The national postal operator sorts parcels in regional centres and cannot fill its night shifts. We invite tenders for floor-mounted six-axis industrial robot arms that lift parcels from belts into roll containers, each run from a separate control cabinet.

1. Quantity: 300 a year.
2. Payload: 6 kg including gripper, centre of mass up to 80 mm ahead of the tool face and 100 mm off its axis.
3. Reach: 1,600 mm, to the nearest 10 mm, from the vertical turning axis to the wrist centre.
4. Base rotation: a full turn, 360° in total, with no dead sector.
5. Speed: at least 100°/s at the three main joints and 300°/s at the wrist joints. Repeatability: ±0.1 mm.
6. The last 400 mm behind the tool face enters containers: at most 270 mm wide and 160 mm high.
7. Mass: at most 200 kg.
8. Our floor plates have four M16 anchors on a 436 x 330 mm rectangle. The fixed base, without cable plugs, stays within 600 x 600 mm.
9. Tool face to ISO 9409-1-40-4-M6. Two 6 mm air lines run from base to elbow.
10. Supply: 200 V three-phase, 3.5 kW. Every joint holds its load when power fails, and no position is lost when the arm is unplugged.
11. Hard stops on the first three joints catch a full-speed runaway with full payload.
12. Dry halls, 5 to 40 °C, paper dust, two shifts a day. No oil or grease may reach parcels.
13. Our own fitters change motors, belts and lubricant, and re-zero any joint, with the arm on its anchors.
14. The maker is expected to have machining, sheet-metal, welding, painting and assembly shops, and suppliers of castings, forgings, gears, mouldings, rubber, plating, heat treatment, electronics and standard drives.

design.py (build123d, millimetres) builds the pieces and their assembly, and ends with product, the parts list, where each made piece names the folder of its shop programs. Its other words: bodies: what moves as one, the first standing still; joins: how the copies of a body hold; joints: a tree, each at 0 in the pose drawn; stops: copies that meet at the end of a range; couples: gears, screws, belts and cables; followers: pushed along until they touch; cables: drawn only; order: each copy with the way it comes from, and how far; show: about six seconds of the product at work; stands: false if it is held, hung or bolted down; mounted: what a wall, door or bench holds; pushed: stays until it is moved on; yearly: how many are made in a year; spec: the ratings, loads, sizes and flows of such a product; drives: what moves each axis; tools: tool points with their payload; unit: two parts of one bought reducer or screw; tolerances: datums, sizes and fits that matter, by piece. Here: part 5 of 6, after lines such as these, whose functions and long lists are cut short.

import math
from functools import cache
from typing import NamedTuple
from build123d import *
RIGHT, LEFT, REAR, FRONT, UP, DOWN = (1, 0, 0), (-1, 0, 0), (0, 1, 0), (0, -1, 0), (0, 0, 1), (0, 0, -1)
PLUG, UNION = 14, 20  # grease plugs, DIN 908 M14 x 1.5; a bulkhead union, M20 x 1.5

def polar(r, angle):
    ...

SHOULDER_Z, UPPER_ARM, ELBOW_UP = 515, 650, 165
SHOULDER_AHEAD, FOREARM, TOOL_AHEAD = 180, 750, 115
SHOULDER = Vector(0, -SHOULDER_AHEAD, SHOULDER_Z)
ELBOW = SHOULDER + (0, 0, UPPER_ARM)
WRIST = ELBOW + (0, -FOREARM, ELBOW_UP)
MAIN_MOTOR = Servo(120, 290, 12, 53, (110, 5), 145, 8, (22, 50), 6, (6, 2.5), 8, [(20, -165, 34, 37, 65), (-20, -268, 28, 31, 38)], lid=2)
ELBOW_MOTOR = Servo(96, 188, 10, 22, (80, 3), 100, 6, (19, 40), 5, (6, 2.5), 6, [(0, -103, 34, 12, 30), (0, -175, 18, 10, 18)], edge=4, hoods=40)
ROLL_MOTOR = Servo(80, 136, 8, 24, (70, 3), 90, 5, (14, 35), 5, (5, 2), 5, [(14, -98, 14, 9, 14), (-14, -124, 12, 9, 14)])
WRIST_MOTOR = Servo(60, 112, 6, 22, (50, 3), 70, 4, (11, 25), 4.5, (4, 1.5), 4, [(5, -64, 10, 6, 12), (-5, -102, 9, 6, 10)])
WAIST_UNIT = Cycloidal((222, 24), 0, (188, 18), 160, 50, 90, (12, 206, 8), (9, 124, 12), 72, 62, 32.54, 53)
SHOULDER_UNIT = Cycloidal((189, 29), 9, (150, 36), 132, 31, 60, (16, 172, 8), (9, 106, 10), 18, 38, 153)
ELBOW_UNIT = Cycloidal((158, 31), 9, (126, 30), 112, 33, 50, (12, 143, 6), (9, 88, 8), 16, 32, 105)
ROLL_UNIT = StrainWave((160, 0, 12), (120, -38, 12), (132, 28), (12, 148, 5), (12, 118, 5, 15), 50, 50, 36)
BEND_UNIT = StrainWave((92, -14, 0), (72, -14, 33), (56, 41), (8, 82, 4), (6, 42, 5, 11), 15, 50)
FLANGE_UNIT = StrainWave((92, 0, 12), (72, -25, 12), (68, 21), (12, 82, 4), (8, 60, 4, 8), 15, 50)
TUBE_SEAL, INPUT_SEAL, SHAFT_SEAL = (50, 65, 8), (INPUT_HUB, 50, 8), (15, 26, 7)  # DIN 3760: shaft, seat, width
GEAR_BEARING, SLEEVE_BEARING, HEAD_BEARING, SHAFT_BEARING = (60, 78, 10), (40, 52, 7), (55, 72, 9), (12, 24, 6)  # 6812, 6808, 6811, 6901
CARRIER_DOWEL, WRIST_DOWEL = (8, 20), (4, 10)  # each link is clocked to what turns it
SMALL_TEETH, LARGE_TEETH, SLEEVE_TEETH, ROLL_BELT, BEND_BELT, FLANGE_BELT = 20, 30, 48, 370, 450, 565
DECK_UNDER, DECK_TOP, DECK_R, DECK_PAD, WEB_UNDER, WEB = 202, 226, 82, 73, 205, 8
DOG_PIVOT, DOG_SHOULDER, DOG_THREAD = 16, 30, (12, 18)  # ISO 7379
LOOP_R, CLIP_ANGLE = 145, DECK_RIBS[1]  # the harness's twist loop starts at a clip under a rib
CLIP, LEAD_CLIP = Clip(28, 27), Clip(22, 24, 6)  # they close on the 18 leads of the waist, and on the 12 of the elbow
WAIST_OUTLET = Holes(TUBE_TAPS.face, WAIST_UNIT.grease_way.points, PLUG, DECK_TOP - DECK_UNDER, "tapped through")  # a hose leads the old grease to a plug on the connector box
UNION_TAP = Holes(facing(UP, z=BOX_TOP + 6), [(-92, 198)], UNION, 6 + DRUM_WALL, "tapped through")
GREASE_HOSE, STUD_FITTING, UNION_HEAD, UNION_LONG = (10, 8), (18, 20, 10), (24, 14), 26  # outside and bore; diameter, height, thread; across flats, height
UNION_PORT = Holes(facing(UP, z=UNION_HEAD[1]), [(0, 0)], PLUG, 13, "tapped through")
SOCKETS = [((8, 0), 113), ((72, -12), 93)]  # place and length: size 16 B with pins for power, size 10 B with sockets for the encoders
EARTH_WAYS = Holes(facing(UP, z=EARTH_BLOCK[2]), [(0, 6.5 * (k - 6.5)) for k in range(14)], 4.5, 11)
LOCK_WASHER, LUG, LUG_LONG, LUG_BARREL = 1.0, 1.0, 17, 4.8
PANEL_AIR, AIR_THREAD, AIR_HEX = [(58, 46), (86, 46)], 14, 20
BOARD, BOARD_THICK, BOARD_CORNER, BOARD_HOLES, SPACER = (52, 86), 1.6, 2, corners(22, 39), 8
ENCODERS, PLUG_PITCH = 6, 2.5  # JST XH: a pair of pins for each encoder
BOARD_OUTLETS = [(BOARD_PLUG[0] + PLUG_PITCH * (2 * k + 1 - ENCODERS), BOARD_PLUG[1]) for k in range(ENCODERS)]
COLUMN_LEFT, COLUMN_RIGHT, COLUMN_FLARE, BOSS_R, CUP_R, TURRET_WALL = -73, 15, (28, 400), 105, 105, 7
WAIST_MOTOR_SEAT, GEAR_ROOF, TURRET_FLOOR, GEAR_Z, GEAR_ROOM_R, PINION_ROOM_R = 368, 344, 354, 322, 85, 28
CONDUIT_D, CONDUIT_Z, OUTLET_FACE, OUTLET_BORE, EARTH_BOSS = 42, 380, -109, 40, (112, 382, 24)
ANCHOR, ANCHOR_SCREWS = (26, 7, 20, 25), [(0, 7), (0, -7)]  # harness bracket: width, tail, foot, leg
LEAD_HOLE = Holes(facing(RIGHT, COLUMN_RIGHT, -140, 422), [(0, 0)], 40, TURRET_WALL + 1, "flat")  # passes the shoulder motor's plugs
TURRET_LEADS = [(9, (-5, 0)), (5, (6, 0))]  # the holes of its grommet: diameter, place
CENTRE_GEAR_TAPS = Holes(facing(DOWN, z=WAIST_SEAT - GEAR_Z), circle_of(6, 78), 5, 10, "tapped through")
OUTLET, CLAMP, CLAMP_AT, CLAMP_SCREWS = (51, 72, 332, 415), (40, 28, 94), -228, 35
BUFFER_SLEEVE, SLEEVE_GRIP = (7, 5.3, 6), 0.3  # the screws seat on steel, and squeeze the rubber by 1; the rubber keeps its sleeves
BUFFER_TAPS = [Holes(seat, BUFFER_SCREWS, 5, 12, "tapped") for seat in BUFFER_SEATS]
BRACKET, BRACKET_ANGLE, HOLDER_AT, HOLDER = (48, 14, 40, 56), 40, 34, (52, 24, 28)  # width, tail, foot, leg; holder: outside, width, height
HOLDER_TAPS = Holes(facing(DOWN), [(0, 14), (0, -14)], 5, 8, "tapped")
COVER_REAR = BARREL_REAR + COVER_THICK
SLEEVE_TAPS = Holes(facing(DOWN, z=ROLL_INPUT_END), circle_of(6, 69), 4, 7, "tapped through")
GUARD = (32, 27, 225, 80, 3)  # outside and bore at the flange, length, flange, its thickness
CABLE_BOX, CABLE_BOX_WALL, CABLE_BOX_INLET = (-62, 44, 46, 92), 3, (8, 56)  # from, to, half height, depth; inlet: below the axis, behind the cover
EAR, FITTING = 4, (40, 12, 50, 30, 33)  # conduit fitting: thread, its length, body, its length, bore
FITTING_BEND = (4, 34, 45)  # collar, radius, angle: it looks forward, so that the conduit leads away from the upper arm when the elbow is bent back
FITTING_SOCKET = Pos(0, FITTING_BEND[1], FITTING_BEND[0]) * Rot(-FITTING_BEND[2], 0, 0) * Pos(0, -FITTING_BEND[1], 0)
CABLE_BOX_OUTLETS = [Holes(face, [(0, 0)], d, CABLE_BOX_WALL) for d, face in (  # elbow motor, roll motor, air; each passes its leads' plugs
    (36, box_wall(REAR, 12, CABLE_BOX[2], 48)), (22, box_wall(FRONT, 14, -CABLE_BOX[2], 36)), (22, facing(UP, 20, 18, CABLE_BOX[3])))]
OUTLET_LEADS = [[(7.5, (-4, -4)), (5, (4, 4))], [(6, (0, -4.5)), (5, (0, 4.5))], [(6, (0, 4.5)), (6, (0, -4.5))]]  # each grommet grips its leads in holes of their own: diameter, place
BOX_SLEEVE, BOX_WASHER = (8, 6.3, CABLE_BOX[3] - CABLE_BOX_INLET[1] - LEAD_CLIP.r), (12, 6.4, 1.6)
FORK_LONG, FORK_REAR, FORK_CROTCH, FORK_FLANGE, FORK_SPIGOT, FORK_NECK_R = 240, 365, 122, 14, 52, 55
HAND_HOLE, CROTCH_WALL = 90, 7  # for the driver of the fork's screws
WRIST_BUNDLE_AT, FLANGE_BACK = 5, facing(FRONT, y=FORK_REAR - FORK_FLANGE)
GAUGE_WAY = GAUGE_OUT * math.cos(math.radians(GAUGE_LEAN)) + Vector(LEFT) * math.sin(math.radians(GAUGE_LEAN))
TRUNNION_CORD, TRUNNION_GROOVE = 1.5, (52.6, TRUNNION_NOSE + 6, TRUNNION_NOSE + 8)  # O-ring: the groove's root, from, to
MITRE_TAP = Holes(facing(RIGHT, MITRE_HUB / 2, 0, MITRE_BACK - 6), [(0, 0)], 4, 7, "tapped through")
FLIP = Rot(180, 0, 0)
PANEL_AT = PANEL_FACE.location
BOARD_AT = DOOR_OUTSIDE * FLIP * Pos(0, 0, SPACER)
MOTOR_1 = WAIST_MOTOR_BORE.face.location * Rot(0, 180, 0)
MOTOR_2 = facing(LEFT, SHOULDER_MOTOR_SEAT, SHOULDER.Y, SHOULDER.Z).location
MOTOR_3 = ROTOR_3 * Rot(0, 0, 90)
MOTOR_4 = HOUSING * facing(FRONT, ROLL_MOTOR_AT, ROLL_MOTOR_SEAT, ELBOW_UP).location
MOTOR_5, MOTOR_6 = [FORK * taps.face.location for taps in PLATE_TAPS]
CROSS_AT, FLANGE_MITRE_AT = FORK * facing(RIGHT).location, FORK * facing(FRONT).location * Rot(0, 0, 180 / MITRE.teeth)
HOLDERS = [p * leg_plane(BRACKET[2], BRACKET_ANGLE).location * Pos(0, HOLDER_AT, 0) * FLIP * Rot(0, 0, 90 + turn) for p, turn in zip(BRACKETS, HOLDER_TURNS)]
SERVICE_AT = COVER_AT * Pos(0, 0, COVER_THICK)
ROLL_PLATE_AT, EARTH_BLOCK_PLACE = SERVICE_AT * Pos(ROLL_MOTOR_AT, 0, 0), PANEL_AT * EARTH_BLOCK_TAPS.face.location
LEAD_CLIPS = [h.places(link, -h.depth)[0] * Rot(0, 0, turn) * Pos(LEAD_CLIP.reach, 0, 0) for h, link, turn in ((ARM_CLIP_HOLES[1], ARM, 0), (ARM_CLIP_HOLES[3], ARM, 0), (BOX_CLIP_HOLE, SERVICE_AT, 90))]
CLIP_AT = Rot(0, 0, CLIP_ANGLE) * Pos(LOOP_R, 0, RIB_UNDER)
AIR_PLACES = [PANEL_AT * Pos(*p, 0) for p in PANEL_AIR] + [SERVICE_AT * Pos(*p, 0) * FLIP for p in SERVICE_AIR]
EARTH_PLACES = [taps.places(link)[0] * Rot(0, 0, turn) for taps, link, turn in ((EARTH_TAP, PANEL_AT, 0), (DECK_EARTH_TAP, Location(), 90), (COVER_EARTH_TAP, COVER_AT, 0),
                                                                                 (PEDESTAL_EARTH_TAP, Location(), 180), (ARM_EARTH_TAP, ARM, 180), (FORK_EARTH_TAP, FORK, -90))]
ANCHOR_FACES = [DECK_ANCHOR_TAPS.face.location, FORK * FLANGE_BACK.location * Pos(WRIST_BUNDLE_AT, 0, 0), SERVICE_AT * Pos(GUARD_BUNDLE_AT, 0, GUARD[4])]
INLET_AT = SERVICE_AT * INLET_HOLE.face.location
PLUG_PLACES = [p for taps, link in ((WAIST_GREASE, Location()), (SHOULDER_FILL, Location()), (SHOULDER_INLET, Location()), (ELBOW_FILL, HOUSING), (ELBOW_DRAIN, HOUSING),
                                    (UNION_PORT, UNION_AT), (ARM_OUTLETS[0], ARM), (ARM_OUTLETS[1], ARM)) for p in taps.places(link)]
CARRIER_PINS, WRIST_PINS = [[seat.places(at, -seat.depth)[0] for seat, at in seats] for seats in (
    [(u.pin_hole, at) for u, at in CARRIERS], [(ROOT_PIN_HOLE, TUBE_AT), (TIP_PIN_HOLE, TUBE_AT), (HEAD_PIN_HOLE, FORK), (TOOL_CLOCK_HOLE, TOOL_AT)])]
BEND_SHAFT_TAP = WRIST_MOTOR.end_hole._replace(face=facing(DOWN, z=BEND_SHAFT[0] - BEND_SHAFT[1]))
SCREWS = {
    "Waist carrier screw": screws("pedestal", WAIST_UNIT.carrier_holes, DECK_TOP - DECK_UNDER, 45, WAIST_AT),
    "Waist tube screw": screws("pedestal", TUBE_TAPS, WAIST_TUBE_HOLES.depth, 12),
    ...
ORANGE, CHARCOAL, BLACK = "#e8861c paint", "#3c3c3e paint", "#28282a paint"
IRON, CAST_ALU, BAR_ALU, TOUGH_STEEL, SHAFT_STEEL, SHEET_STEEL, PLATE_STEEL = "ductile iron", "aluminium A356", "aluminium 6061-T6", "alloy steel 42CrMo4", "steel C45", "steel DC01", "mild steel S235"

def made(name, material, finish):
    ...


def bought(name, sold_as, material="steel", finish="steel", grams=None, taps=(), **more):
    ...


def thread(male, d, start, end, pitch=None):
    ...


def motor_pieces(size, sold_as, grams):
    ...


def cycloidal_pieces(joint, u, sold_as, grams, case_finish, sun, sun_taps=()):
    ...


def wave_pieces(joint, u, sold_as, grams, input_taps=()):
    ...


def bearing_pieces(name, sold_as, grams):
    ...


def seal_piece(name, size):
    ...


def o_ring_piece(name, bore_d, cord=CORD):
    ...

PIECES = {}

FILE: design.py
for group in (
    made("Pedestal", IRON, CHARCOAL), made("Turret", IRON, ORANGE), made("Upper arm", CAST_ALU, ORANGE), made("Elbow housing", CAST_ALU, ORANGE),
    made("Gear cover", BAR_ALU, ORANGE), made("Forearm tube", CAST_ALU, ORANGE), made("Wrist fork", CAST_ALU, ORANGE), made("Wrist head", CAST_ALU, ORANGE),
    made("Left wrist cover", CAST_ALU, ORANGE), made("Right wrist cover", CAST_ALU, ORANGE), made("Tool flange", SHAFT_STEEL, "blackened steel"),
    made("Centre gear", TOUGH_STEEL, "steel"), made("Waist pinion", TOUGH_STEEL, "steel"), made("Sleeve pulley", BAR_ALU, "aluminium"), made("Roll motor pulley", BAR_ALU, "aluminium"),
    made("Waist cable tube", SHAFT_STEEL, "blackened steel"), made("Roll sleeve", SHAFT_STEEL, "blackened steel"), made("Trunnion", SHAFT_STEEL, "blackened steel"), made("Cross shaft", SHAFT_STEEL, "steel"),
    made("Small pulley", BAR_ALU, "aluminium"), made("Large pulley", BAR_ALU, "aluminium"), made("Small pulley rim", SHEET_STEEL, "zinc steel"), made("Large pulley rim", SHEET_STEEL, "zinc steel"),
    made("Motor plate", PLATE_STEEL, "zinc steel"), made("Stop dog", "structural steel S355", "zinc steel"), made("Connector panel", "aluminium 5052-H32", "#8d8d8f paint"), made("Battery door", SHEET_STEEL, CHARCOAL),
    made("Guide plate", PLATE_STEEL, BLACK), made("Conduit bracket", PLATE_STEEL, BLACK), made("Zero pointer", SHAFT_STEEL, ORANGE), made("Service plate", PLATE_STEEL, "#8d8d8f paint"),
    made("Conduit clamp base", "acetal (POM)", "#3a383c plastic"), made("Conduit clamp cap", "acetal (POM)", "#3a383c plastic"),
    made("Outlet block", "acetal (POM)", "#3a3a3a plastic"), made("Cable box", "ABS V0", "#3a3a3a plastic"), made("Cable guard", "PA6", "#3a3a3a plastic"),
    made("Stop buffer", "rubber NBR", "#4a4644 rubber"),
    made("Cover gasket", "rubber NBR", "black rubber"), made("Panel gasket", "rubber NBR", "black rubber"), made("Battery board", "FR4", "green"), made("Harness bracket", PLATE_STEEL, "zinc steel"),
    made("Socket cover", SHEET_STEEL, ORANGE), made("Socket cover gasket", "rubber NBR", "black rubber"), made("Belt cover", SHEET_STEEL, ORANGE), made("Roll motor plate", PLATE_STEEL, "zinc steel"), made("Bearing spacer", SHAFT_STEEL, "steel"),
    motor_pieces("Main", "AC servo motor 200 V 1.8 kW 5.7 N m 3000 rpm, 120 frame, with 24 V brake 12 N m, thermal protector and multi-turn absolute encoder", (2300, 4200, 2100, 1100, 150)),
    motor_pieces("Elbow", "AC servo motor 200 V 1 kW 3.2 N m 5000 rpm, 96 frame, with 24 V brake 5 N m, thermal protector and multi-turn absolute encoder", (1050, 1850, 950, 550, 80)),
    motor_pieces("Roll", "AC servo motor 200 V 400 W 1.27 N m 6000 rpm, 80 frame, with 24 V brake 2.5 N m, thermal protector and multi-turn absolute encoder", (620, 1000, 480, 340, 60)),
    motor_pieces("Wrist", "AC servo motor 200 V 200 W 0.64 N m 6000 rpm, 60 frame, with 24 V brake 1.3 N m, thermal protector and multi-turn absolute encoder", (310, 490, 240, 220, 40)),
    cycloidal_pieces("Waist", WAIST_UNIT, "hollow cycloidal reducer, frame 50 C, 32.54:1, 490 N m, with angular-contact main bearings", (5300, 5000, 700, 350, 950, 290), "steel", "reducer sun", [CENTRE_GEAR_TAPS]),
    cycloidal_pieces("Shoulder", SHOULDER_UNIT, "cycloidal reducer, frame 80 N, 189 flange, 153:1, 784 N m, with angular-contact main bearings", (3500, 3500, 330, 260, 720, 290), ORANGE, "input gear"),
    cycloidal_pieces("Elbow", ELBOW_UNIT, "cycloidal reducer, 158 flange, 105:1, 245 N m, with angular-contact main bearings", (1900, 1700, 400, 150, 380, 170), ORANGE, "input gear"),
    wave_pieces("Roll", ROLL_UNIT, "hollow strain wave gear unit, size 32, 50:1, with crossed roller bearing", (1350, 130, 1100, 520), [SLEEVE_TAPS]),
    wave_pieces("Bend", BEND_UNIT, "strain wave gear unit, size 20, 50:1, 56 output, with input shaft and crossed roller bearing", (540, 80, 230, 170), [BEND_SHAFT_TAP]),
    wave_pieces("Flange", FLANGE_UNIT, "strain wave gear unit, size 20, 50:1, 68 output, with sealed input shaft and crossed roller bearing", (450, 80, 260, 170)),
    bearing_pieces("Centre gear bearing", "ball bearing 6812 C3, 60 x 78 x 10", 104), bearing_pieces("Sleeve bearing", "sealed ball bearing 6808-2RS C3, 40 x 52 x 7", 33),
    bearing_pieces("Head bearing", "sealed ball bearing 6811-2RS, 55 x 72 x 9", 83), bearing_pieces("Shaft bearing", "sealed ball bearing 6901-2RS C3, 12 x 24 x 6", 11),
    seal_piece("Tube seal", TUBE_SEAL), seal_piece("Input seal", INPUT_SEAL), seal_piece("Shaft seal", SHAFT_SEAL),
    o_ring_piece("Trunnion O-ring", HEAD_BEARING[0] - 3, TRUNNION_CORD), o_ring_piece("Flange O-ring", FLANGE_UNIT.body[0] - 4),
    o_ring_piece("Waist O-ring", WAIST_UNIT.pilot[0] - 4), o_ring_piece("Shoulder O-ring", SHOULDER_UNIT.pilot[0] - 4), o_ring_piece("Elbow O-ring", ELBOW_UNIT.pilot[0] - 4), o_ring_piece("Tube O-ring", TUBE_SEAL[0] - 1),
    bought("Mitre gear", "hardened and ground mitre gear, module 1.5, 20 teeth, bore 10 with keyway", taps=[MITRE_TAP]), bought("Mitre set screw, thread lock", "ISO4026 M4x5"),
    bought("Mitre key", "parallel key DIN 6885 A 3 x 3 x 12"), bought("Pulley key", "parallel key DIN 6885 A 4 x 4 x 12"),
    *[bought(name, f"timing belt HTD {long}-5M-9", "rubber CR", "black rubber") for name, long in (("Roll belt", ROLL_BELT), ("Bend belt", BEND_BELT), ("Flange belt", FLANGE_BELT))],
    bought("Waist pinion washer", "washer DIN 440 M8"), bought("Roll pulley washer", "washer DIN 440 M5"), bought("Box clip washer", "washer ISO 7089 M6"), bought("Cover dowel", "ISO2338 5x16"),
    bought("Carrier dowel", "ISO2338 {}x{}".format(*CARRIER_DOWEL)), bought("Wrist dowel", "ISO2338 {}x{}".format(*WRIST_DOWEL)),
    bought("Shoulder carrier washer", "heavy washer DIN 7349 M10", finish="zinc steel"), bought("Elbow carrier washer", "heavy washer DIN 7349 M8", finish="zinc steel"),
    bought("Grease hose fitting", "push-in stud fitting M14 x 1.5 for 10 mm hose, with hexagon socket and sealing ring", "brass", "chrome", threads=thread(True, PLUG, 0, -STUD_FITTING[2])),
    bought("Grease union", "push-in bulkhead union M20 x 1.5 for 10 mm hose, with M14 x 1.5 port", "brass", "chrome", threads=thread(True, UNION, 0, -UNION_TAP.depth) + UNION_PORT.threads()),
    bought("Dog pivot screw, thread lock", "shoulder screw ISO 7379 16 x 30, M12", threads=thread(True, DOG_THREAD[0], 0, -DOG_THREAD[1])),
    *[bought(name, "screw plug DIN 908 M14 x 1.5 with sealing ring", finish="blackened steel", threads=thread(True, PLUG, 0, -10.5)) for name in ("Grease plug", "Oil plug")],
    bought("Bend output washer", "self-centring bonded sealing washer M5"), bought("Trunnion washer", "self-centring bonded sealing washer M4"),
    bought("Shoulder seal washer", "bonded sealing washer M8"), bought("Elbow seal washer", "bonded sealing washer M6"),
    *[bought(name, "spacer sleeve {} x {} x {}".format(*size), finish="zinc steel") for name, size in (("Buffer sleeve", BUFFER_SLEEVE), ("Box clip sleeve", BOX_SLEEVE))],
    bought("Conduit fitting", "45 degree conduit fitting NW 36, M40 x 1.5, with locking clip", "PA6", "black plastic", threads=thread(True, FITTING[0], 0, -FITTING[1], 1.5)),
    bought("Conduit fitting nut", "lock nut M40 x 1.5", "PA6", "black plastic", threads=thread(False, FITTING[0], 7, 0, 1.5)), bought("Box grommet", "split two-hole grommet 22 for leads of 6 and 6", "rubber", "black rubber"),
    bought("Roll lead grommet", "split two-hole grommet 22 for leads of 6 and 5", "rubber", "black rubber"),
    bought("Zeroing cartridge", "gauge cartridge M6 with sprung pin for zeroing an axis", finish="zinc steel", threads=thread(True, 6, 0, -5)),
    bought("Conduit holder", "conduit holder NW 36 with threaded inserts", "PA6", "#c9c6c4 plastic", taps=[HOLDER_TAPS]), bought("Lead grommet", "split two-hole grommet 40 for leads of 9 and 5", "rubber", "black rubber"),
    bought("Elbow lead grommet", "split two-hole grommet 36 for leads of 7.5 and 5", "rubber", "black rubber"), bought("Hand hole plug", f"blanking grommet {HAND_HOLE} x {CROTCH_WALL}", "rubber", "black rubber"),
    bought("Harness clip", f"rubber-lined clip DIN 3016 {CLIP.bore} x {CLIP.wide}", finish="zinc steel", grams=28),
    bought("Lead clip", f"rubber-lined clip DIN 3016 {LEAD_CLIP.bore} x {LEAD_CLIP.wide}, with captive M6 lock nut", finish="zinc steel", grams=27, taps=[LEAD_CLIP.hole]),
    bought("Earth block", "earth terminal block, 14 ways for 0.5 to 6 mm2", "brass", "brass"),
    *[bought(name, "cable tie 7.6 x 200", "PA6", "black plastic", flexible=True) for name in ("Turret harness tie", "Wrist harness tie")],
    bought("Earth lock washer", "serrated lock washer DIN 6798 A 5.3", finish="zinc steel"),
    bought("Earth lug", "ring terminal M5 for 4 mm2", "copper", "zinc steel"),
    bought("Motor power socket", "heavy-duty connector size 16 B, bulkhead housing with male crimp contacts, 9 x 40 A and 24 x 10 A, 250 V", "aluminium", "#9a9da0 paint", 260),
    bought("Encoder socket", "heavy-duty connector size 10 B, bulkhead housing with 42 female signal crimp contacts", "aluminium", "#9a9da0 paint", 190),
    bought("Air fitting", "bulkhead push-in fitting for 6 mm hose, M14 x 1", "brass", "#2c2c1c plastic", threads=thread(True, AIR_THREAD, 0, -16, 1)),
    bought("Air fitting nut", "lock nut M14 x 1", "brass", "brass", threads=thread(False, AIR_THREAD, 4, 0, 1)), bought("Board standoff", f"STANDOFF M3x{SPACER}"),
    {name: {"bought": f"{'ISO7380' if s.button else 'ISO4762'} M{s.d}x{s.long}", "finish": "blackened steel"} for name, s in SCREWS.items()},
):
    PIECES |= group


def some(name, *numbers):
    return [f"{name}-{k}" for k in numbers]


def one(*names):
    return [f"{name}-1" for name in names]


def every(name):
    return some(name, *range(1, len(SCREWS[name].places) + 1))


def motor(size, k=1, parts=("housing", "stator", "brake", "encoder")):
    return [f"{size} motor {part}-{k}" for part in parts]


def rotor(size, k=1):
    return motor(size, k, ["rotor"])


def case(joint):
    return one(f"{joint} reducer case") + some(f"{joint} main bearing", 1, 2)


def carrier(joint):
    return one(f"{joint} reducer carrier") + some(f"{joint} cycloid disc", 1, 2) + some(f"{joint} crankshaft", 1, 2, 3)


def washers(joint):
    return [copy.replace("screw", "washer") for copy in every(f"{joint} screw")]


def spline(joint):
    return one(f"{joint} circular spline", f"{joint} crossed roller bearing")


def rings(name, k=1):
    return some(f"{name} inner", k) + some(f"{name} outer", k)


def earthing(k):
    return [f"Earth {part}-{k}" for part in ("lock washer", "lug", "screw")]


def anchorage(k):
    return [f"Harness bracket-{k}", f"Wrist harness tie-{k - 1}" if k > 1 else "Turret harness tie-1"] + some("Harness bracket screw, thread lock", 2 * k - 1, 2 * k) * (k < 3)


def pulley_set(k):
    return ([f"Small pulley-{k}", f"Small pulley rim-{k}"] if k < 4 else one("Large pulley", "Large pulley rim")) + [f"Pulley screw, thread lock-{k}"]


BODIES = {
    "pedestal": one("Pedestal", "Tube O-ring", "Carrier dowel") + carrier("Waist"),
    "stop dog": one("Stop dog"),
    "turret": one("Turret", "Waist O-ring", "Shoulder O-ring", "Centre gear bearing outer", "Tube seal", "Input seal", "Lead grommet", "Zero pointer", "Outlet block", "Guide plate", "Conduit clamp base", "Conduit clamp cap")
    + case("Waist") + case("Shoulder") + motor("Main", 1) + motor("Main", 2) + some("Grease plug", 1, 2, 3, 4) + earthing(2) + anchorage(1),
    "centre gear": one("Centre gear", "Waist reducer sun", "Centre gear bearing inner"),
    "waist rotor": rotor("Main", 1) + one("Waist pinion", "Waist pinion washer"),
    "shoulder rotor": rotor("Main", 2) + one("Shoulder input gear", "Shoulder seal washer"),
    "upper arm": one("Upper arm") + carrier("Shoulder") + carrier("Elbow") + some("Stop buffer", 1, 2, 3, 4) + some("Conduit bracket", 1, 2) + some("Conduit holder", 1, 2)
    + some("Buffer sleeve", *range(1, 9)) + some("Lead clip", 1, 2) + earthing(5) + some("Carrier dowel", 2, 3) + some("Grease plug", 8, 9) + washers("Shoulder carrier") + washers("Elbow carrier"),
    "elbow": one("Elbow housing", "Elbow O-ring", "Roll belt", "Sleeve bearing outer", "Gear cover", "Roll motor plate", "Elbow lead grommet", "Cable guard", "Cable box", "Service plate", "Conduit fitting", "Conduit fitting nut")
    + one("Roll lead grommet", "Box grommet", "Box clip sleeve", "Box clip washer", "Belt cover") + ["Input seal-2", "Lead clip-3"] + anchorage(3)
    + case("Elbow") + spline("Roll") + motor("Elbow") + motor("Roll") + some("Cover dowel", 1, 2) + some("Air fitting", 3, 4) + some("Air fitting nut", 3, 4) + some("Grease plug", 5, 6) + earthing(3),
    "elbow rotor": rotor("Elbow") + one("Elbow input gear", "Elbow seal washer"),
    "roll gear": one("Roll wave generator", "Roll sleeve", "Sleeve pulley", "Sleeve bearing inner"),
    "roll rotor": rotor("Roll") + one("Roll motor pulley", "Roll pulley washer"),
    "forearm": one("Forearm tube", "Roll flexspline", "Wrist fork", "Hand hole plug", "Zeroing cartridge", "Head bearing outer", "Bend belt", "Flange belt", "Left wrist cover", "Right wrist cover")
    + spline("Bend") + motor("Wrist", 1) + motor("Wrist", 2) + some("Motor plate", 1, 2) + some("Cover gasket", 1, 2) + some("Socket cover", 1, 2) + some("Socket cover gasket", 1, 2) + earthing(6) + anchorage(2) + some("Wrist dowel", 1, 2),
    "bend input": one("Bend wave generator") + pulley_set(4),
    "bend rotor": rotor("Wrist", 1) + pulley_set(1),
    "flange rotor": rotor("Wrist", 2) + pulley_set(2),
    "head": one("Wrist head", "Bend flexspline", "Trunnion", "Head bearing inner", "Trunnion O-ring", "Shaft seal", "Flange O-ring") + spline("Flange") + some("Shaft bearing outer", 1, 2)
    + some("Oil plug", 1, 2) + some("Wrist dowel", 3) + washers("Bend output") + washers("Trunnion"),
    "cross shaft": one("Cross shaft", "Bearing spacer", "Mitre key", "Pulley key", "Mitre gear", "Mitre set screw, thread lock") + pulley_set(3) + some("Shaft bearing inner", 1, 2),
    "flange input": one("Flange wave generator") + some("Mitre gear", 2) + some("Mitre set screw, thread lock", 2),
    "flange": one("Tool flange", "Flange flexspline") + some("Wrist dowel", 4),
}
for name, set_of in SCREWS.items():
    if set_of.body:
        BODIES[set_of.body] += every(name)


def hinge(name, on, moves, at, axis, **more):
    return {"name": name, "type": "hinge", "on": on, "moves": moves, "at": list(at.position if isinstance(at, Location) else at), "axis": list(axis), **more}


def way_of(place):
    return [round(v, 6) for v in Plane(place).z_dir]


def put(what, way=None, travel=60, **more):
    what = one(what) if isinstance(what, str) and what[0] != "@" else [what] if isinstance(what, str) else what
    return {"put": what, **({"from": list(way), "travel": travel} if way else {}), **more}


def drive_in(name, first=0, count=None, travel=None):
    """The step that puts those screws in, along their own axis."""
    set_of = SCREWS[name]
    return put(every(name)[first:][:count], way_of(set_of.places[first]), travel or set_of.long + 10)


def pin_in(name, k):
    return put([f"{name}-{k}"], way_of({"Carrier dowel": CARRIER_PINS, "Wrist dowel": WRIST_PINS}[name][k - 1]), 15)


def plug_in(k, travel):
    return put([f"Grease plug-{k}"], way_of(PLUG_PLACES[k - 1]), travel)


def earth_point(k, travel):
    return [put([copy], way_of(EARTH_PLACES[k - 1]), travel) for copy in earthing(k)]


def tie_down(k, travel):
    bracket, tie, *_ = anchorage(k)
    fixing = drive_in("Harness bracket screw, thread lock", 2 * k - 2, 2, travel) if k < 3 else drive_in("Guard bracket screw")
    return [put([bracket], way_of(ANCHOR_FACES[k - 1]), travel), fixing, put([tie], in_place="tied")]

def arm_clip(k, along):
    """A clip goes in at the mouth of a hub, and along the arm to its boss."""
    return [put([f"Lead clip-{k}"], path=[[15, 0, 0], [0, 0, along], [-100, 0, 0]]), drive_in("Arm clip screw", k - 1, 1)]


def group(name, way, travel, *steps):
    return [{"group": name, "steps": list(steps)}, put("@" + name, way, travel)]


def radial(place):
    return [round(v, 6) for v in Plane(place).x_dir]


# The waist motor's flange, the faces of the three carriers and the head's face to the bend reducer go on with flange sealant; the twelve screws that reach into the head's oil have bonded seals under their heads
# New grease goes in on each cycloidal reducer's motor side, and drives the old out through its carrier; the head is two thirds full of gear oil, so that the mitre gears dip in any pose
# Each lead comes with its motor plug on, and is drawn back to the panel, where its crimp contacts click into the insert; ties and clips are closed after it
# The wrist's leads are tied before its motors go in, and plugged through the two socket covers; the roll belt is led on to the motor's pulley, and its tension is read, through its window
ORDER = [
    put("Pedestal"),
    put("Stop dog", REAR), put("Dog pivot screw, thread lock", REAR), put("Grease union", UP, 40), plug_in(7, 20),
    *group("turret", UP, 100,
           put("Turret"), put("Tube seal", DOWN, 120),
           *group("waist reducer", DOWN, 140,
                  put(case("Waist") + carrier("Waist") + one("Waist reducer sun")), put("Waist O-ring", in_place="opened"), put("Tube O-ring", in_place="opened"), pin_in("Carrier dowel", 1),
                  put("Centre gear", UP), drive_in("Centre gear screw, thread lock"), put(rings("Centre gear bearing"), UP, 20)),
           drive_in("Waist case screw")),
    drive_in("Waist carrier screw"), put("Waist cable tube", DOWN, 180), drive_in("Waist tube screw"), put("Grease hose fitting", DOWN, 80), *earth_point(4, 20),
    put("Harness clip", DOWN, 20), drive_in("Harness clip screw, thread lock"),
    *group("waist motor", UP, 300, put(motor("Main", 1) + rotor("Main", 1)), put("Waist pinion", DOWN), put("Waist pinion washer", DOWN, 10), drive_in("Waist pinion screw, thread lock")),
    drive_in("Waist motor screw", travel=300), put(some("Grease plug", 1, 2), UP, 250), *earth_point(2, 250), *tie_down(1, 250),
    put("Input seal", LEFT, 130),
    *group("shoulder reducer", LEFT, 170, put(case("Shoulder") + carrier("Shoulder")), put("Shoulder O-ring", in_place="opened"), pin_in("Carrier dowel", 2)),
    drive_in("Shoulder case screw"),
    *group("shoulder motor", RIGHT, 180, put(motor("Main", 2) + rotor("Main", 2)), put("Shoulder input gear", LEFT), put("Shoulder seal washer", LEFT, 10), drive_in("Shoulder gear screw, thread lock")),
    drive_in("Shoulder motor screw", travel=300),
    plug_in(3, 20), plug_in(4, 20), put("Lead grommet", RIGHT, 20), put("Zero pointer", UP, 20), drive_in("Pointer screw"),
    put("Outlet block", LEFT), drive_in("Outlet screw, thread lock", travel=70),
    *group("conduit guide", LEFT, 100, put("Guide plate"), put("Conduit clamp base", UP), drive_in("Clamp foot screw")), drive_in("Guide plate screw, thread lock"),
    *group("upper arm", LEFT, 100, put("Upper arm"), plug_in(8, 170), plug_in(9, 140), *earth_point(5, 170), *arm_clip(1, -150), *arm_clip(2, 160), *[step for k, taps in enumerate(BUFFER_TAPS) for step in (
        put([f"Stop buffer-{k + 1}"], taps.face.z_dir, 20), put(some("Buffer sleeve", 2 * k + 1, 2 * k + 2), taps.face.z_dir, 20), drive_in("Buffer screw, thread lock", 2 * k, 2))]),
    put(washers("Shoulder carrier"), LEFT, 170), drive_in("Shoulder carrier screw", travel=170),
    *group("elbow", RIGHT, 100,
           put("Elbow housing"), put(["Input seal-2"], LEFT, 120), put(some("Cover dowel", 1, 2), REAR, 20), drive_in("Elbow rib screw"),
           *group("elbow reducer", LEFT, 180, put(case("Elbow") + carrier("Elbow")), put("Elbow O-ring", in_place="opened"), pin_in("Carrier dowel", 3)),
           drive_in("Elbow case screw"),
           *group("elbow motor", RIGHT, 250, put(motor("Elbow") + rotor("Elbow")), put("Elbow input gear", LEFT), put("Elbow seal washer", LEFT, 10), drive_in("Elbow gear screw, thread lock")),
           drive_in("Elbow motor screw", travel=200),
           *group("roll reducer", FRONT, 200, put(spline("Roll") + one("Roll flexspline", "Roll wave generator")), put("Roll sleeve", REAR, 20), drive_in("Sleeve screw, thread lock", travel=150)),
           drive_in("Roll case screw"), put("Sleeve pulley", REAR), drive_in("Sleeve pulley screw, thread lock"), put("Roll belt", REAR, 40), put(rings("Sleeve bearing"), REAR, 20),
           put("Gear cover", REAR), drive_in("Gear cover screw"),
           *group("roll motor", REAR, 60, put(motor("Roll") + rotor("Roll")), put("Roll motor plate", FRONT, 45), drive_in("Roll motor screw", travel=150),
                  put("Roll motor pulley", FRONT), put("Roll pulley washer", FRONT, 10), drive_in("Roll pulley screw, thread lock")),
           drive_in("Roll plate screw", travel=150), put("Belt cover", UP), drive_in("Belt cover screw"), plug_in(5, 30), plug_in(6, 30),
           *earth_point(3, 20), put("Cable guard", REAR, 240), drive_in("Guard screw"), *tie_down(3, 30), put("Service plate", REAR, 20), drive_in("Service plate screw, thread lock"),
           put(some("Air fitting", 3, 4), FRONT, 30), put(some("Air fitting nut", 3, 4), REAR, 30)),
    put(washers("Elbow carrier"), LEFT, 140), drive_in("Elbow carrier screw", travel=140),
    *group("forearm tube", FRONT, 60, put("Forearm tube"), pin_in("Wrist dowel", 1), pin_in("Wrist dowel", 2)), drive_in("Forearm screw", travel=200),
    put("Wrist fork", FRONT), drive_in("Fork screw", travel=270), put("Zeroing cartridge", GAUGE_WAY, 30), *earth_point(6, 240), *tie_down(2, 260),
    *[step for k, way in ((2, RIGHT), (1, LEFT)) for step in (
        *group(f"wrist motor {k}", way, 130, put(motor("Wrist", k) + rotor("Wrist", k)), put([f"Motor plate-{k}"], way, 40), drive_in("Wrist motor screw", 4 * k - 4, 4, 120)),
        drive_in("Motor plate screw", 4 * k - 4, 4))],
    *[step for k, way in ((1, DOWN), (2, UP)) for step in (put([f"Socket cover gasket-{k}"], way, 20), put([f"Socket cover-{k}"], way, 20), drive_in("Socket cover screw", 4 * k - 4, 4))],
    put("Hand hole plug", FRONT, 20), *group("wrist head", FRONT, 150, put("Wrist head"), pin_in("Wrist dowel", 3)),
    put(spline("Bend") + one("Bend flexspline", "Bend wave generator"), LEFT, 80),
    drive_in("Bend case screw"), put(washers("Bend output"), RIGHT, 140), drive_in("Bend output screw", travel=140),
    *group("trunnion", RIGHT, 90,
           put("Trunnion"), put(rings("Head bearing"), LEFT, 40), put("Trunnion O-ring", in_place="opened"), put(rings("Shaft bearing", 1), LEFT, 20), put("Cross shaft", LEFT, 70),
           put("Bearing spacer", RIGHT, 55), put(rings("Shaft bearing", 2), RIGHT, 35), put("Shaft seal", LEFT, 45),
           put("Mitre key", REAR, 10), put("Pulley key", REAR, 10), put("Mitre gear", LEFT, 30), put("Mitre set screw, thread lock", REAR, 15)),
    put(washers("Trunnion"), RIGHT, 20), drive_in("Trunnion screw"),
    *group("flange reducer", FRONT, 100, put(spline("Flange") + one("Flange flexspline", "Flange wave generator")), put("Flange O-ring", in_place="opened"),
           put(["Mitre gear-2"], REAR, 30), put(["Mitre set screw, thread lock-2"], radial(FLANGE_MITRE_AT), 15)),
    drive_in("Flange case screw"), *group("tool flange", FRONT, 20, put("Tool flange"), pin_in("Wrist dowel", 4)), drive_in("Tool flange screw, thread lock"),
    put(["Oil plug-2"], DOWN, 20), put(["Oil plug-1"], UP, 20),
    *[step for belt, pair, way in (("Bend belt", (1, 4), LEFT), ("Flange belt", (2, 3), RIGHT)) for step in (
        *[put(pulley_set(k)[:1], way, 30) for k in pair], put(belt, way, 20), *[s for k in pair for s in (put(pulley_set(k)[1:2], way, 10), drive_in("Pulley screw, thread lock", k - 1, 1))])],
    *[step for k, cover, way in ((1, "Left wrist cover", LEFT), (2, "Right wrist cover", RIGHT)) for step in (put([f"Cover gasket-{k}"], way, 40), put(cover, way, 40), drive_in("Wrist cover screw", 6 * k - 6, 6, 50))],
    *group("cable box", REAR, 40, put("Cable box"), put("Conduit fitting", way_of(INLET_AT), 20), put("Conduit fitting nut", way_of(INLET_AT * FLIP), 11),
           *[put([copy], way_of(SERVICE_AT * hole.face.location), 10) for copy, hole in zip(one("Elbow lead grommet", "Roll lead grommet", "Box grommet"), CABLE_BOX_OUTLETS)],
           put("Box clip sleeve", FRONT, 25), put(["Lead clip-3"], FRONT, 80), put("Box clip washer", REAR, 10), drive_in("Box clip screw")),
    drive_in("Cable box screw", travel=100),
    *[step for k in (1, 2) for step in (
        *group(f"conduit bracket {k}", LEFT, 60, put([f"Conduit bracket-{k}"]), put([f"Conduit holder-{k}"], way_of(HOLDERS[k - 1]), 20), drive_in("Holder screw, thread lock", 2 * k - 2, 2)),
        drive_in("Bracket screw, thread lock", 2 * k - 2, 2))],
    put("Conduit clamp cap", FRONT, 30), drive_in("Clamp screw", travel=50), put("Panel gasket", REAR, 20),
    *group("connector panel", REAR, 40, put("Connector panel"), put(one("Motor power socket", "Encoder socket"), REAR, 30), drive_in("Socket screw", travel=40), *earth_point(1, 20),
           put("Earth block", FRONT, 20), drive_in("Earth block screw"),
           put(some("Air fitting", 1, 2), REAR, 30), put(some("Air fitting nut", 1, 2), FRONT, 30)),
    drive_in("Panel screw"),
    *group("battery door", REAR, 50, put("Battery door"), put(some("Board standoff", 1, 2, 3, 4), REAR, 15), put("Battery board", FRONT, 20), drive_in("Board screw")),
    drive_in("Door screw"),
]

# ------------------------------------------------------------------ harness
# Supply, from a cabinet of its own, through the two sockets of the connector panel:
#   200 V three-phase from six servo drives, by the motor power socket and one sleeve of single cores a motor, each with its earth core; the drives limit and fuse the current:
#     axes 1 and 2, 11 A rated and 30 A peak, 4 x 2.5 mm2; axis 3, 6 A and 18 A, 4 x 1.5 mm2: these nine phases have the 40 A contacts;
#     axis 4, 2.8 A and 8.5 A, 4 x 0.75 mm2; axes 5 and 6, 1.6 A and 5 A, 4 x 0.5 mm2: these nine and the twelve brake cores take 21 of the 24 contacts of 10 A, one core each.
#   24 V, 3.4 A from the drives' brake outputs, by a pair in each power cable: 0.8 A for axes 1 and 2, 0.7 A for axis 3, 0.4 A for axes 4 to 6.
#   5 V, 0.1 A an encoder and its serial pair from each drive, by the encoder socket and one shielded cable an encoder.
#   3.6 V from the battery board's cells, through diodes and a fuse to six outlets; each feeds the back-up pair of one encoder's cable, which leaves its sheath behind the socket,
#     so the turn counts are kept with the cabinet off or unplugged.
#   The stop buttons and the enabling switch are on the cabinet and the pendant: two channels drop the drives' torque and the brake supply.
#   The power socket's PE terminal feeds the earth block. Six of its ways take 4 mm2 wires to panel, pedestal, turret, upper arm, elbow and fork, each on a screw of its own,
#     and six the motors' earth cores, which leave their sleeves behind the socket. Each motor's thermal protector is read through its encoder.
#   Two air lines for the tool run from the connector panel to the service plate; their valves are the user's.
# Each sleeve or cable is drawn as one strand, with all its cores; where a clip squeezes the bundle, the strands run into each other
# The conduits' loops are 360 and 860 long, for the whole range of shoulder and elbow
# The harness twists freely over 1,060 from its clip in the pedestal to the turret's tie: 170 degrees a metre at the waist's limits
# The five leads of the wrist twist over 460, straight between two ties: 370 degrees a metre at axis 4's limits. They are PUR torsion cable with wrapped shields, rated 270 degrees on 0.5 m each way
LOWER_HOLDER, UPPER_HOLDER = [Plane(p * Pos(0, 0, HOLDER[2])) for p in HOLDERS]
INLET, CONDUIT_END = Plane(INLET_AT), Plane(INLET_AT * FITTING_SOCKET)
LOOSE = (42, 34)  # the waist's bundle and the elbow's, with room for their thickest leads
OFF_CENTRE = (3.3, 150)  # the elbow's leads lie to one side of the waist's bundle, beside those of the two main motors


def strand(trunk, r, angle):
    """One cable of a bundle, at a distance from its middle; the bundle does not twist. A station's fourth value squeezes the bundle."""
    side, last, stations = Vector(*polar(r, angle)), Vector(UP), []
    for body, at, way, *squeeze in trunk:
        way = Vector(way).normalized()
        side, last = side - (last + way) * (side.dot(way) / (1 + last.dot(way))), way
        stations.append((body, Vector(at) + side * math.prod(squeeze), way, *squeeze))
    return stations


def clipped(body, at, size, loose):
    """Through a clip, which closes on a bundle of that loose diameter."""
    return [(body, (at * Pos(0, v * size.wide / 2, -size.r)).position, -Plane(at).y_dir, size.bore / loose) for v in (1, -1)]


def round_drum(angle, z, fall=0.0):
    return "pedestal", (*polar(LOOP_R, angle), z), (*polar(1, angle - 90), -fall)


# from the tube's mouth back to the clip
TWIST_LOOP = strand([("pedestal", (0, 0, DECK_UNDER - 22), UP), ("pedestal", (-9, 32, 98), (0.3, -0.62, 0.72)), ("pedestal", (-LOOP_R / 2, LOOP_R / 2, 52), (1, 0, 0.2)),
                     round_drum(180, 52, 0.1), round_drum(-135, 68, 0.15), round_drum(-90, 86, 0.15), round_drum(-45, 104, 0.15), round_drum(0, 121, 0.12),
                     *clipped("pedestal", CLIP_AT, CLIP, LOOSE[0])[::-1]], *OFF_CENTRE)
THROUGH_WAIST = strand([("pedestal", (0, 0, DECK_TOP), UP), ("turret", (0, 0, WAIST_MOTOR_SEAT + ANCHOR[3] - 5), UP)], *OFF_CENTRE)
TO_OUTLET = [("turret", (-33, 0, 418), LEFT), ("turret", (OUTLET_FACE + 10, 0, CONDUIT_Z), LEFT)]
LOWER_LOOP = [("turret", (OUTLET_FACE - 24, 0, CONDUIT_Z), LEFT), ("turret", (CLAMP_AT - CLAMP[0] / 2, 0, CONDUIT_Z), LEFT), ("turret", (-315, -66, 386), (-0.05, -1, -0.05)), ("upper arm", (-312, -208, 430), (0.1, -0.25, 1)),
              ("upper arm", LOWER_HOLDER.origin - LOWER_HOLDER.x_dir * 14, LOWER_HOLDER.x_dir), ("upper arm", LOWER_HOLDER.origin + LOWER_HOLDER.x_dir * 45, LOWER_HOLDER.x_dir)]
IN_ARM = [station for at in LEAD_CLIPS[:2] for station in clipped("upper arm", at, LEAD_CLIP, LOOSE[1])]
UPPER_LOOP = [("upper arm", UPPER_HOLDER.origin + UPPER_HOLDER.x_dir * 45, -UPPER_HOLDER.x_dir), ("upper arm", UPPER_HOLDER.origin - UPPER_HOLDER.x_dir * 14, -UPPER_HOLDER.x_dir),
              ("upper arm", ELBOW + (-299, -87, 61), (0, -1, 0.15)), *[("elbow", ELBOW + at, way) for at, way in (
                  ((-294, -225, 60), (0.05, -1, 0.15)), ((-247, -323, 106), (0.8, -0.4, 0.5)), ((-138, -290, 152), (0.6, 0.8, 0.1)), ((-125, -170, 153), (-0.2, 1, 0)), ((-149, -35, 149), (0.1, 1, 0)))],
              *[("elbow", CONDUIT_END.from_local_coords((0, 0, w)), -CONDUIT_END.z_dir) for w in (FITTING[3], 5)]]
TO_ARM = THROUGH_WAIST + TO_OUTLET + LOWER_LOOP
TO_ELBOW = TO_ARM + IN_ARM + UPPER_LOOP + [("elbow", INLET.from_local_coords((0, 0, FITTING_BEND[0])), -INLET.z_dir, 0.75)] + clipped("elbow", LEAD_CLIPS[2], LEAD_CLIP, LOOSE[1])
TO_WRIST = TO_ELBOW + [*[("elbow", (ANCHOR_FACES[2] * Pos(0, 0, w)).position, FRONT) for w in (ANCHOR[3] - 4, 0)], ("elbow", ELBOW + (0, COVER_REAR - GUARD[2], ELBOW_UP), FRONT),
                       *[("forearm", WRIST + (WRIST_BUNDLE_AT, FORK_REAR + y, 0), FRONT) for y in (20, -FORK_FLANGE - ANCHOR[3] + 4)]]


def lead(trunk, r, angle):
    """One cable, from the clip in the pedestal to the end of a trunk."""
    return strand(TWIST_LOOP, r, angle)[::-1] + strand(trunk, r, angle)


def contact(socket, u, v):
    return [("pedestal", (PANEL_AT * Pos(*SOCKETS[socket][0], 0) * Pos(u, v, -12)).position, FRONT)]


def earth_way(k):
    return [("pedestal", EARTH_WAYS.places(EARTH_BLOCK_PLACE)[k].position, FRONT)]


def plug(body, at, m, k):
    x, z, _, out, long = m.plugs[k]
    return [(body, (at * Pos(x, m.frame / 2 + out, z + long)).position, -Plane(at).z_dir)]


def via(body, origin, *stations):
    return [(body, Vector(origin) + at, way) for at, way in stations]


def box_outlet(k, hole):
    face = Plane(SERVICE_AT * CABLE_BOX_OUTLETS[k].face.location)
    return [("elbow", face.from_local_coords((*OUTLET_LEADS[k][hole][1], w)), face.z_dir) for w in (-CABLE_BOX_WALL - 3, 3)]


def turret_outlet(hole):
    return [("turret", LEAD_HOLE.face.from_local_coords((*TURRET_LEADS[hole][1], w)), RIGHT) for w in (-TURRET_WALL - 3, 3)]


def backup_pair(k):
    """From an outlet of the battery board, over the backs of the sockets, to the end of an encoder's sheath."""
    start, ((_, end, _),) = (BOARD_AT * Pos(*BOARD_OUTLETS[k], BOARD_THICK + 7)).position, contact(1, *ENCODER_ENDS[k])
    return via("pedestal", ORIGIN, (start, FRONT), ((-15, 188 + 2.5 * k, 156), RIGHT), ((40, 188 + 2.5 * k, 156), RIGHT), (end, REAR))


def lug(body, k):
    return [(body, (EARTH_PLACES[k] * Pos(0, LUG_LONG, LOCK_WASHER + LUG_BARREL / 2)).position, -Plane(EARTH_PLACES[k]).y_dir)]


def cable(d, finish, *runs):
    return {"d": d, "finish": finish, "through": [[body, [round(c, 2) for c in Vector(at)], [round(c, 4) for c in Vector(way).normalized()]] for run in runs for body, at, way, *_ in run]}


POWER, SIGNAL, AIR, EARTH, ORIGIN = "black rubber", "#2f3a30 rubber", "#2a62b8 plastic", "#9ab82a plastic", (0, 0, 0)
ENCODER_ENDS = [(u, v) for v in (-21, -7) for u in (-9, 0, 9)]
CABLES = [
    cable(CONDUIT_D, "#f2f2f4 plastic", LOWER_LOOP), cable(CONDUIT_D, "#f2f2f4 plastic", UPPER_LOOP),
    cable(9, POWER, contact(0, 0, -30), lead(THROUGH_WAIST, 16.5, 0), via("turret", ORIGIN, ((46, 18, 424), (1, 0.6, 0)), ((78, 70, 412), (0, 1, 0)), ((66, 164, 424), (-0.5, 0.8, 0)), ((12, 196, 428), (-1, 0, 0.4))), plug("turret", MOTOR_1, MAIN_MOTOR, 0)),
    cable(5, SIGNAL, contact(1, *ENCODER_ENDS[0]), lead(THROUGH_WAIST, 14.5, 60), via("turret", ORIGIN, ((44, 28, 412), (1, 0.3, 0)), ((88, 70, 424), (0, 1, 0.2)), ((54, 182, 464), (-0.5, 0.3, 0.8))), plug("turret", MOTOR_1, MAIN_MOTOR, 1)),
    cable(9, POWER, contact(0, 0, -12), lead(THROUGH_WAIST, 16.5, 300), via("turret", ORIGIN, ((-4, -52, 424), (-0.5, -1, 0)), ((-28, -108, 424), FRONT)), turret_outlet(0), plug("turret", MOTOR_2, MAIN_MOTOR, 0)),
    cable(5, SIGNAL, contact(1, *ENCODER_ENDS[1]), lead(THROUGH_WAIST, 14, 240), via("turret", ORIGIN, ((-12, -45, 410), FRONT), ((-16, -110, 414), FRONT)), turret_outlet(1), via("turret", ORIGIN, ((80, -152, 440), (0.6, -1, 0.2)), ((140, -198, 434), (1, -0.1, -0.1))), plug("turret", MOTOR_2, MAIN_MOTOR, 1)),
    cable(7.5, POWER, contact(0, 0, 6), lead(TO_ELBOW, 11.5, 30), box_outlet(0, 0), via("elbow", ELBOW, ((60, 20, 60), FRONT), ((60, -28, 60), FRONT), ((58, -62, 28), DOWN)), plug("elbow", MOTOR_3, ELBOW_MOTOR, 0)),
    cable(5, SIGNAL, contact(1, *ENCODER_ENDS[2]), lead(TO_ELBOW, 11.5, 90), box_outlet(0, 1), via("elbow", ELBOW, ((72, 20, 56), (0.3, -1, 0)), ((112, -34, 54), (0.5, -1, 0)), ((146, -58, 24), (0.2, 0, -1))), plug("elbow", MOTOR_3, ELBOW_MOTOR, 1)),
    cable(6, POWER, contact(0, -9, 22), lead(TO_ELBOW, 11.5, 150), box_outlet(1, 0), via("elbow", ELBOW, ((42, 58, 240), RIGHT), ((80, 70, 230), (1, 0.4, -0.3))), plug("elbow", MOTOR_4, ROLL_MOTOR, 0)),
    cable(5, SIGNAL, contact(1, *ENCODER_ENDS[3]), lead(TO_ELBOW, 11.5, 210), box_outlet(1, 1), via("elbow", ELBOW, ((36, 76, 234), (1, 0.4, 0))), plug("elbow", MOTOR_4, ROLL_MOTOR, 1)),
    cable(6, POWER, contact(0, 0, 22), lead(TO_WRIST, 4.8, 45), via("forearm", WRIST, ((-22, 280, -36), (-0.5, -1, -0.3)), ((-58, 200, -40), FRONT)), plug("forearm", MOTOR_5, WRIST_MOTOR, 0)),
    cable(5, SIGNAL, contact(1, *ENCODER_ENDS[4]), lead(TO_WRIST, 4.8, 135), via("forearm", WRIST, ((-6, 278, -42), (-0.2, -1, -0.3)), ((-26, 185, -49), FRONT)), plug("forearm", MOTOR_5, WRIST_MOTOR, 1)),
    cable(6, POWER, contact(0, 9, 22), lead(TO_WRIST, 4.8, 225), via("forearm", WRIST, ((26, 292, 24), (0.7, -1, 0.6)), ((52, 260, 38), FRONT)), plug("forearm", MOTOR_6, WRIST_MOTOR, 0)),
    cable(5, SIGNAL, contact(1, *ENCODER_ENDS[5]), lead(TO_WRIST, 4.8, 315), via("forearm", WRIST, ((12, 292, 30), (0.3, -1, 0.8)), ((22, 250, 49), FRONT)), plug("forearm", MOTOR_6, WRIST_MOTOR, 1)),
    *[cable(6, AIR, [("pedestal", (AIR_PLACES[k] * Pos(0, 0, -16)).position, FRONT)], lead(TO_ELBOW, 11.5, 270 + 60 * k), box_outlet(2, k),
            via("elbow", ELBOW, ((54, 170 + 8 * k, 121 + 4 * k), (1, 0, -0.5)), ((140, 126 + 10 * k, 108), (1, -0.7, 0))), [("elbow", (AIR_PLACES[k + 2] * Pos(0, 0, -16)).position, FRONT)]) for k in (0, 1)],
    *[cable(2, "#b02820 plastic", backup_pair(k)) for k in range(ENCODERS)],
    cable(GREASE_HOSE[0], "#e6e2d4 plastic", via("pedestal", ORIGIN, (WAIST_OUTLET.places(lift=STUD_FITTING[1])[0].position, DOWN), ((-61, 88, 122), (-0.27, 0.96, -0.15)), ((-79, 152, 116), (-0.27, 0.96, 0)),
                                                 (UNION_TAP.places(lift=-UNION_LONG)[0].position, UP))),  # the waist's old grease
    cable(3.5, EARTH, contact(0, 8, 34), via("pedestal", ORIGIN, ((28, 203, 60), RIGHT)), [(body, at, REAR) for body, at, _ in earth_way(0)]),  # from the socket's PE terminal
    cable(3.5, EARTH, earth_way(6), via("pedestal", ORIGIN, ((14, 194, 98), LEFT), ((-18, 214, 106), (0, 1, 0.4))), lug("pedestal", 0)),
    cable(3.5, EARTH, earth_way(9), lead(THROUGH_WAIST, 12.5, 120), via("turret", ORIGIN, ((-45, 22, 412), LEFT), ((-86, 14, 388), DOWN)), lug("turret", 1)),
    cable(3.5, EARTH, earth_way(10), lead(TO_ELBOW, 10.2, 180), via("elbow", ELBOW, ((-8, 64, 150), FRONT), ((-28, 42, 150), (-1, -0.5, 0))), lug("elbow", 2)),
    cable(3.5, EARTH, earth_way(13), via("pedestal", ORIGIN, ((8, 120, 132), (-0.4, -1, 0)), ((-8, 73, 166), UP), ((-8, 73, 188), UP)), lug("pedestal", 3)),
    cable(3.5, EARTH, earth_way(11), lead(TO_ARM, 13.8, 180), via("upper arm", SHOULDER, ((-195, 10, 62), RIGHT), ((-150, 24, 50), (1, 0, -0.8))), lug("upper arm", 4)),
    cable(3.5, EARTH, earth_way(12), lead(TO_WRIST, 0, 0), via("forearm", WRIST, ((-8, 308, 0), LEFT), ((-16, 324, 0), (0.3, 1, 0)), ((-9, 338, 0), REAR)), lug("forearm", 5)),
]
TOOL_POINT = WRIST + (0, -TOOL_AHEAD, 0)
product = {
    "name": "Six-axis industrial robot arm, 6 kg, 1600 mm",
    "yearly": 300,
    "pieces": PIECES,
    "bodies": BODIES,
    "joins": [
        *[[pin, "Elbow housing-1", "press"] for pin in some("Cover dowel", 1, 2)],
        *[[post, "Battery door-1", "press"] for post in some("Board standoff", 1, 2, 3, 4)],
        *[[f"Carrier dowel-{k}", f"{joint} reducer carrier-1", "press"] for k, joint in enumerate(("Waist", "Shoulder", "Elbow"), 1)],
        *[[f"Wrist dowel-{k}", copy, "press"] for k, copy in enumerate(one("Forearm tube", "Forearm tube", "Wrist head", "Tool flange"), 1)],
        *[[tie, bracket, "tie"] for bracket, tie, *_ in map(anchorage, (1, 2, 3))],
        ["Tube seal-1", "Turret-1", "press"], ["Input seal-1", "Turret-1", "press"], ["Input seal-2", "Elbow housing-1", "press"], ["Shaft seal-1", "Trunnion-1", "press"],
        ["Centre gear bearing inner-1", "Centre gear-1", "press"],
        ["Sleeve bearing inner-1", "Roll sleeve-1", "press"], ["Head bearing outer-1", "Wrist fork-1", "press"],
        *[[f"Shaft bearing outer-{k}", "Trunnion-1", "press"] for k in (1, 2)], *[[f"Shaft bearing inner-{k}", "Cross shaft-1", "press"] for k in (1, 2)],
    ],
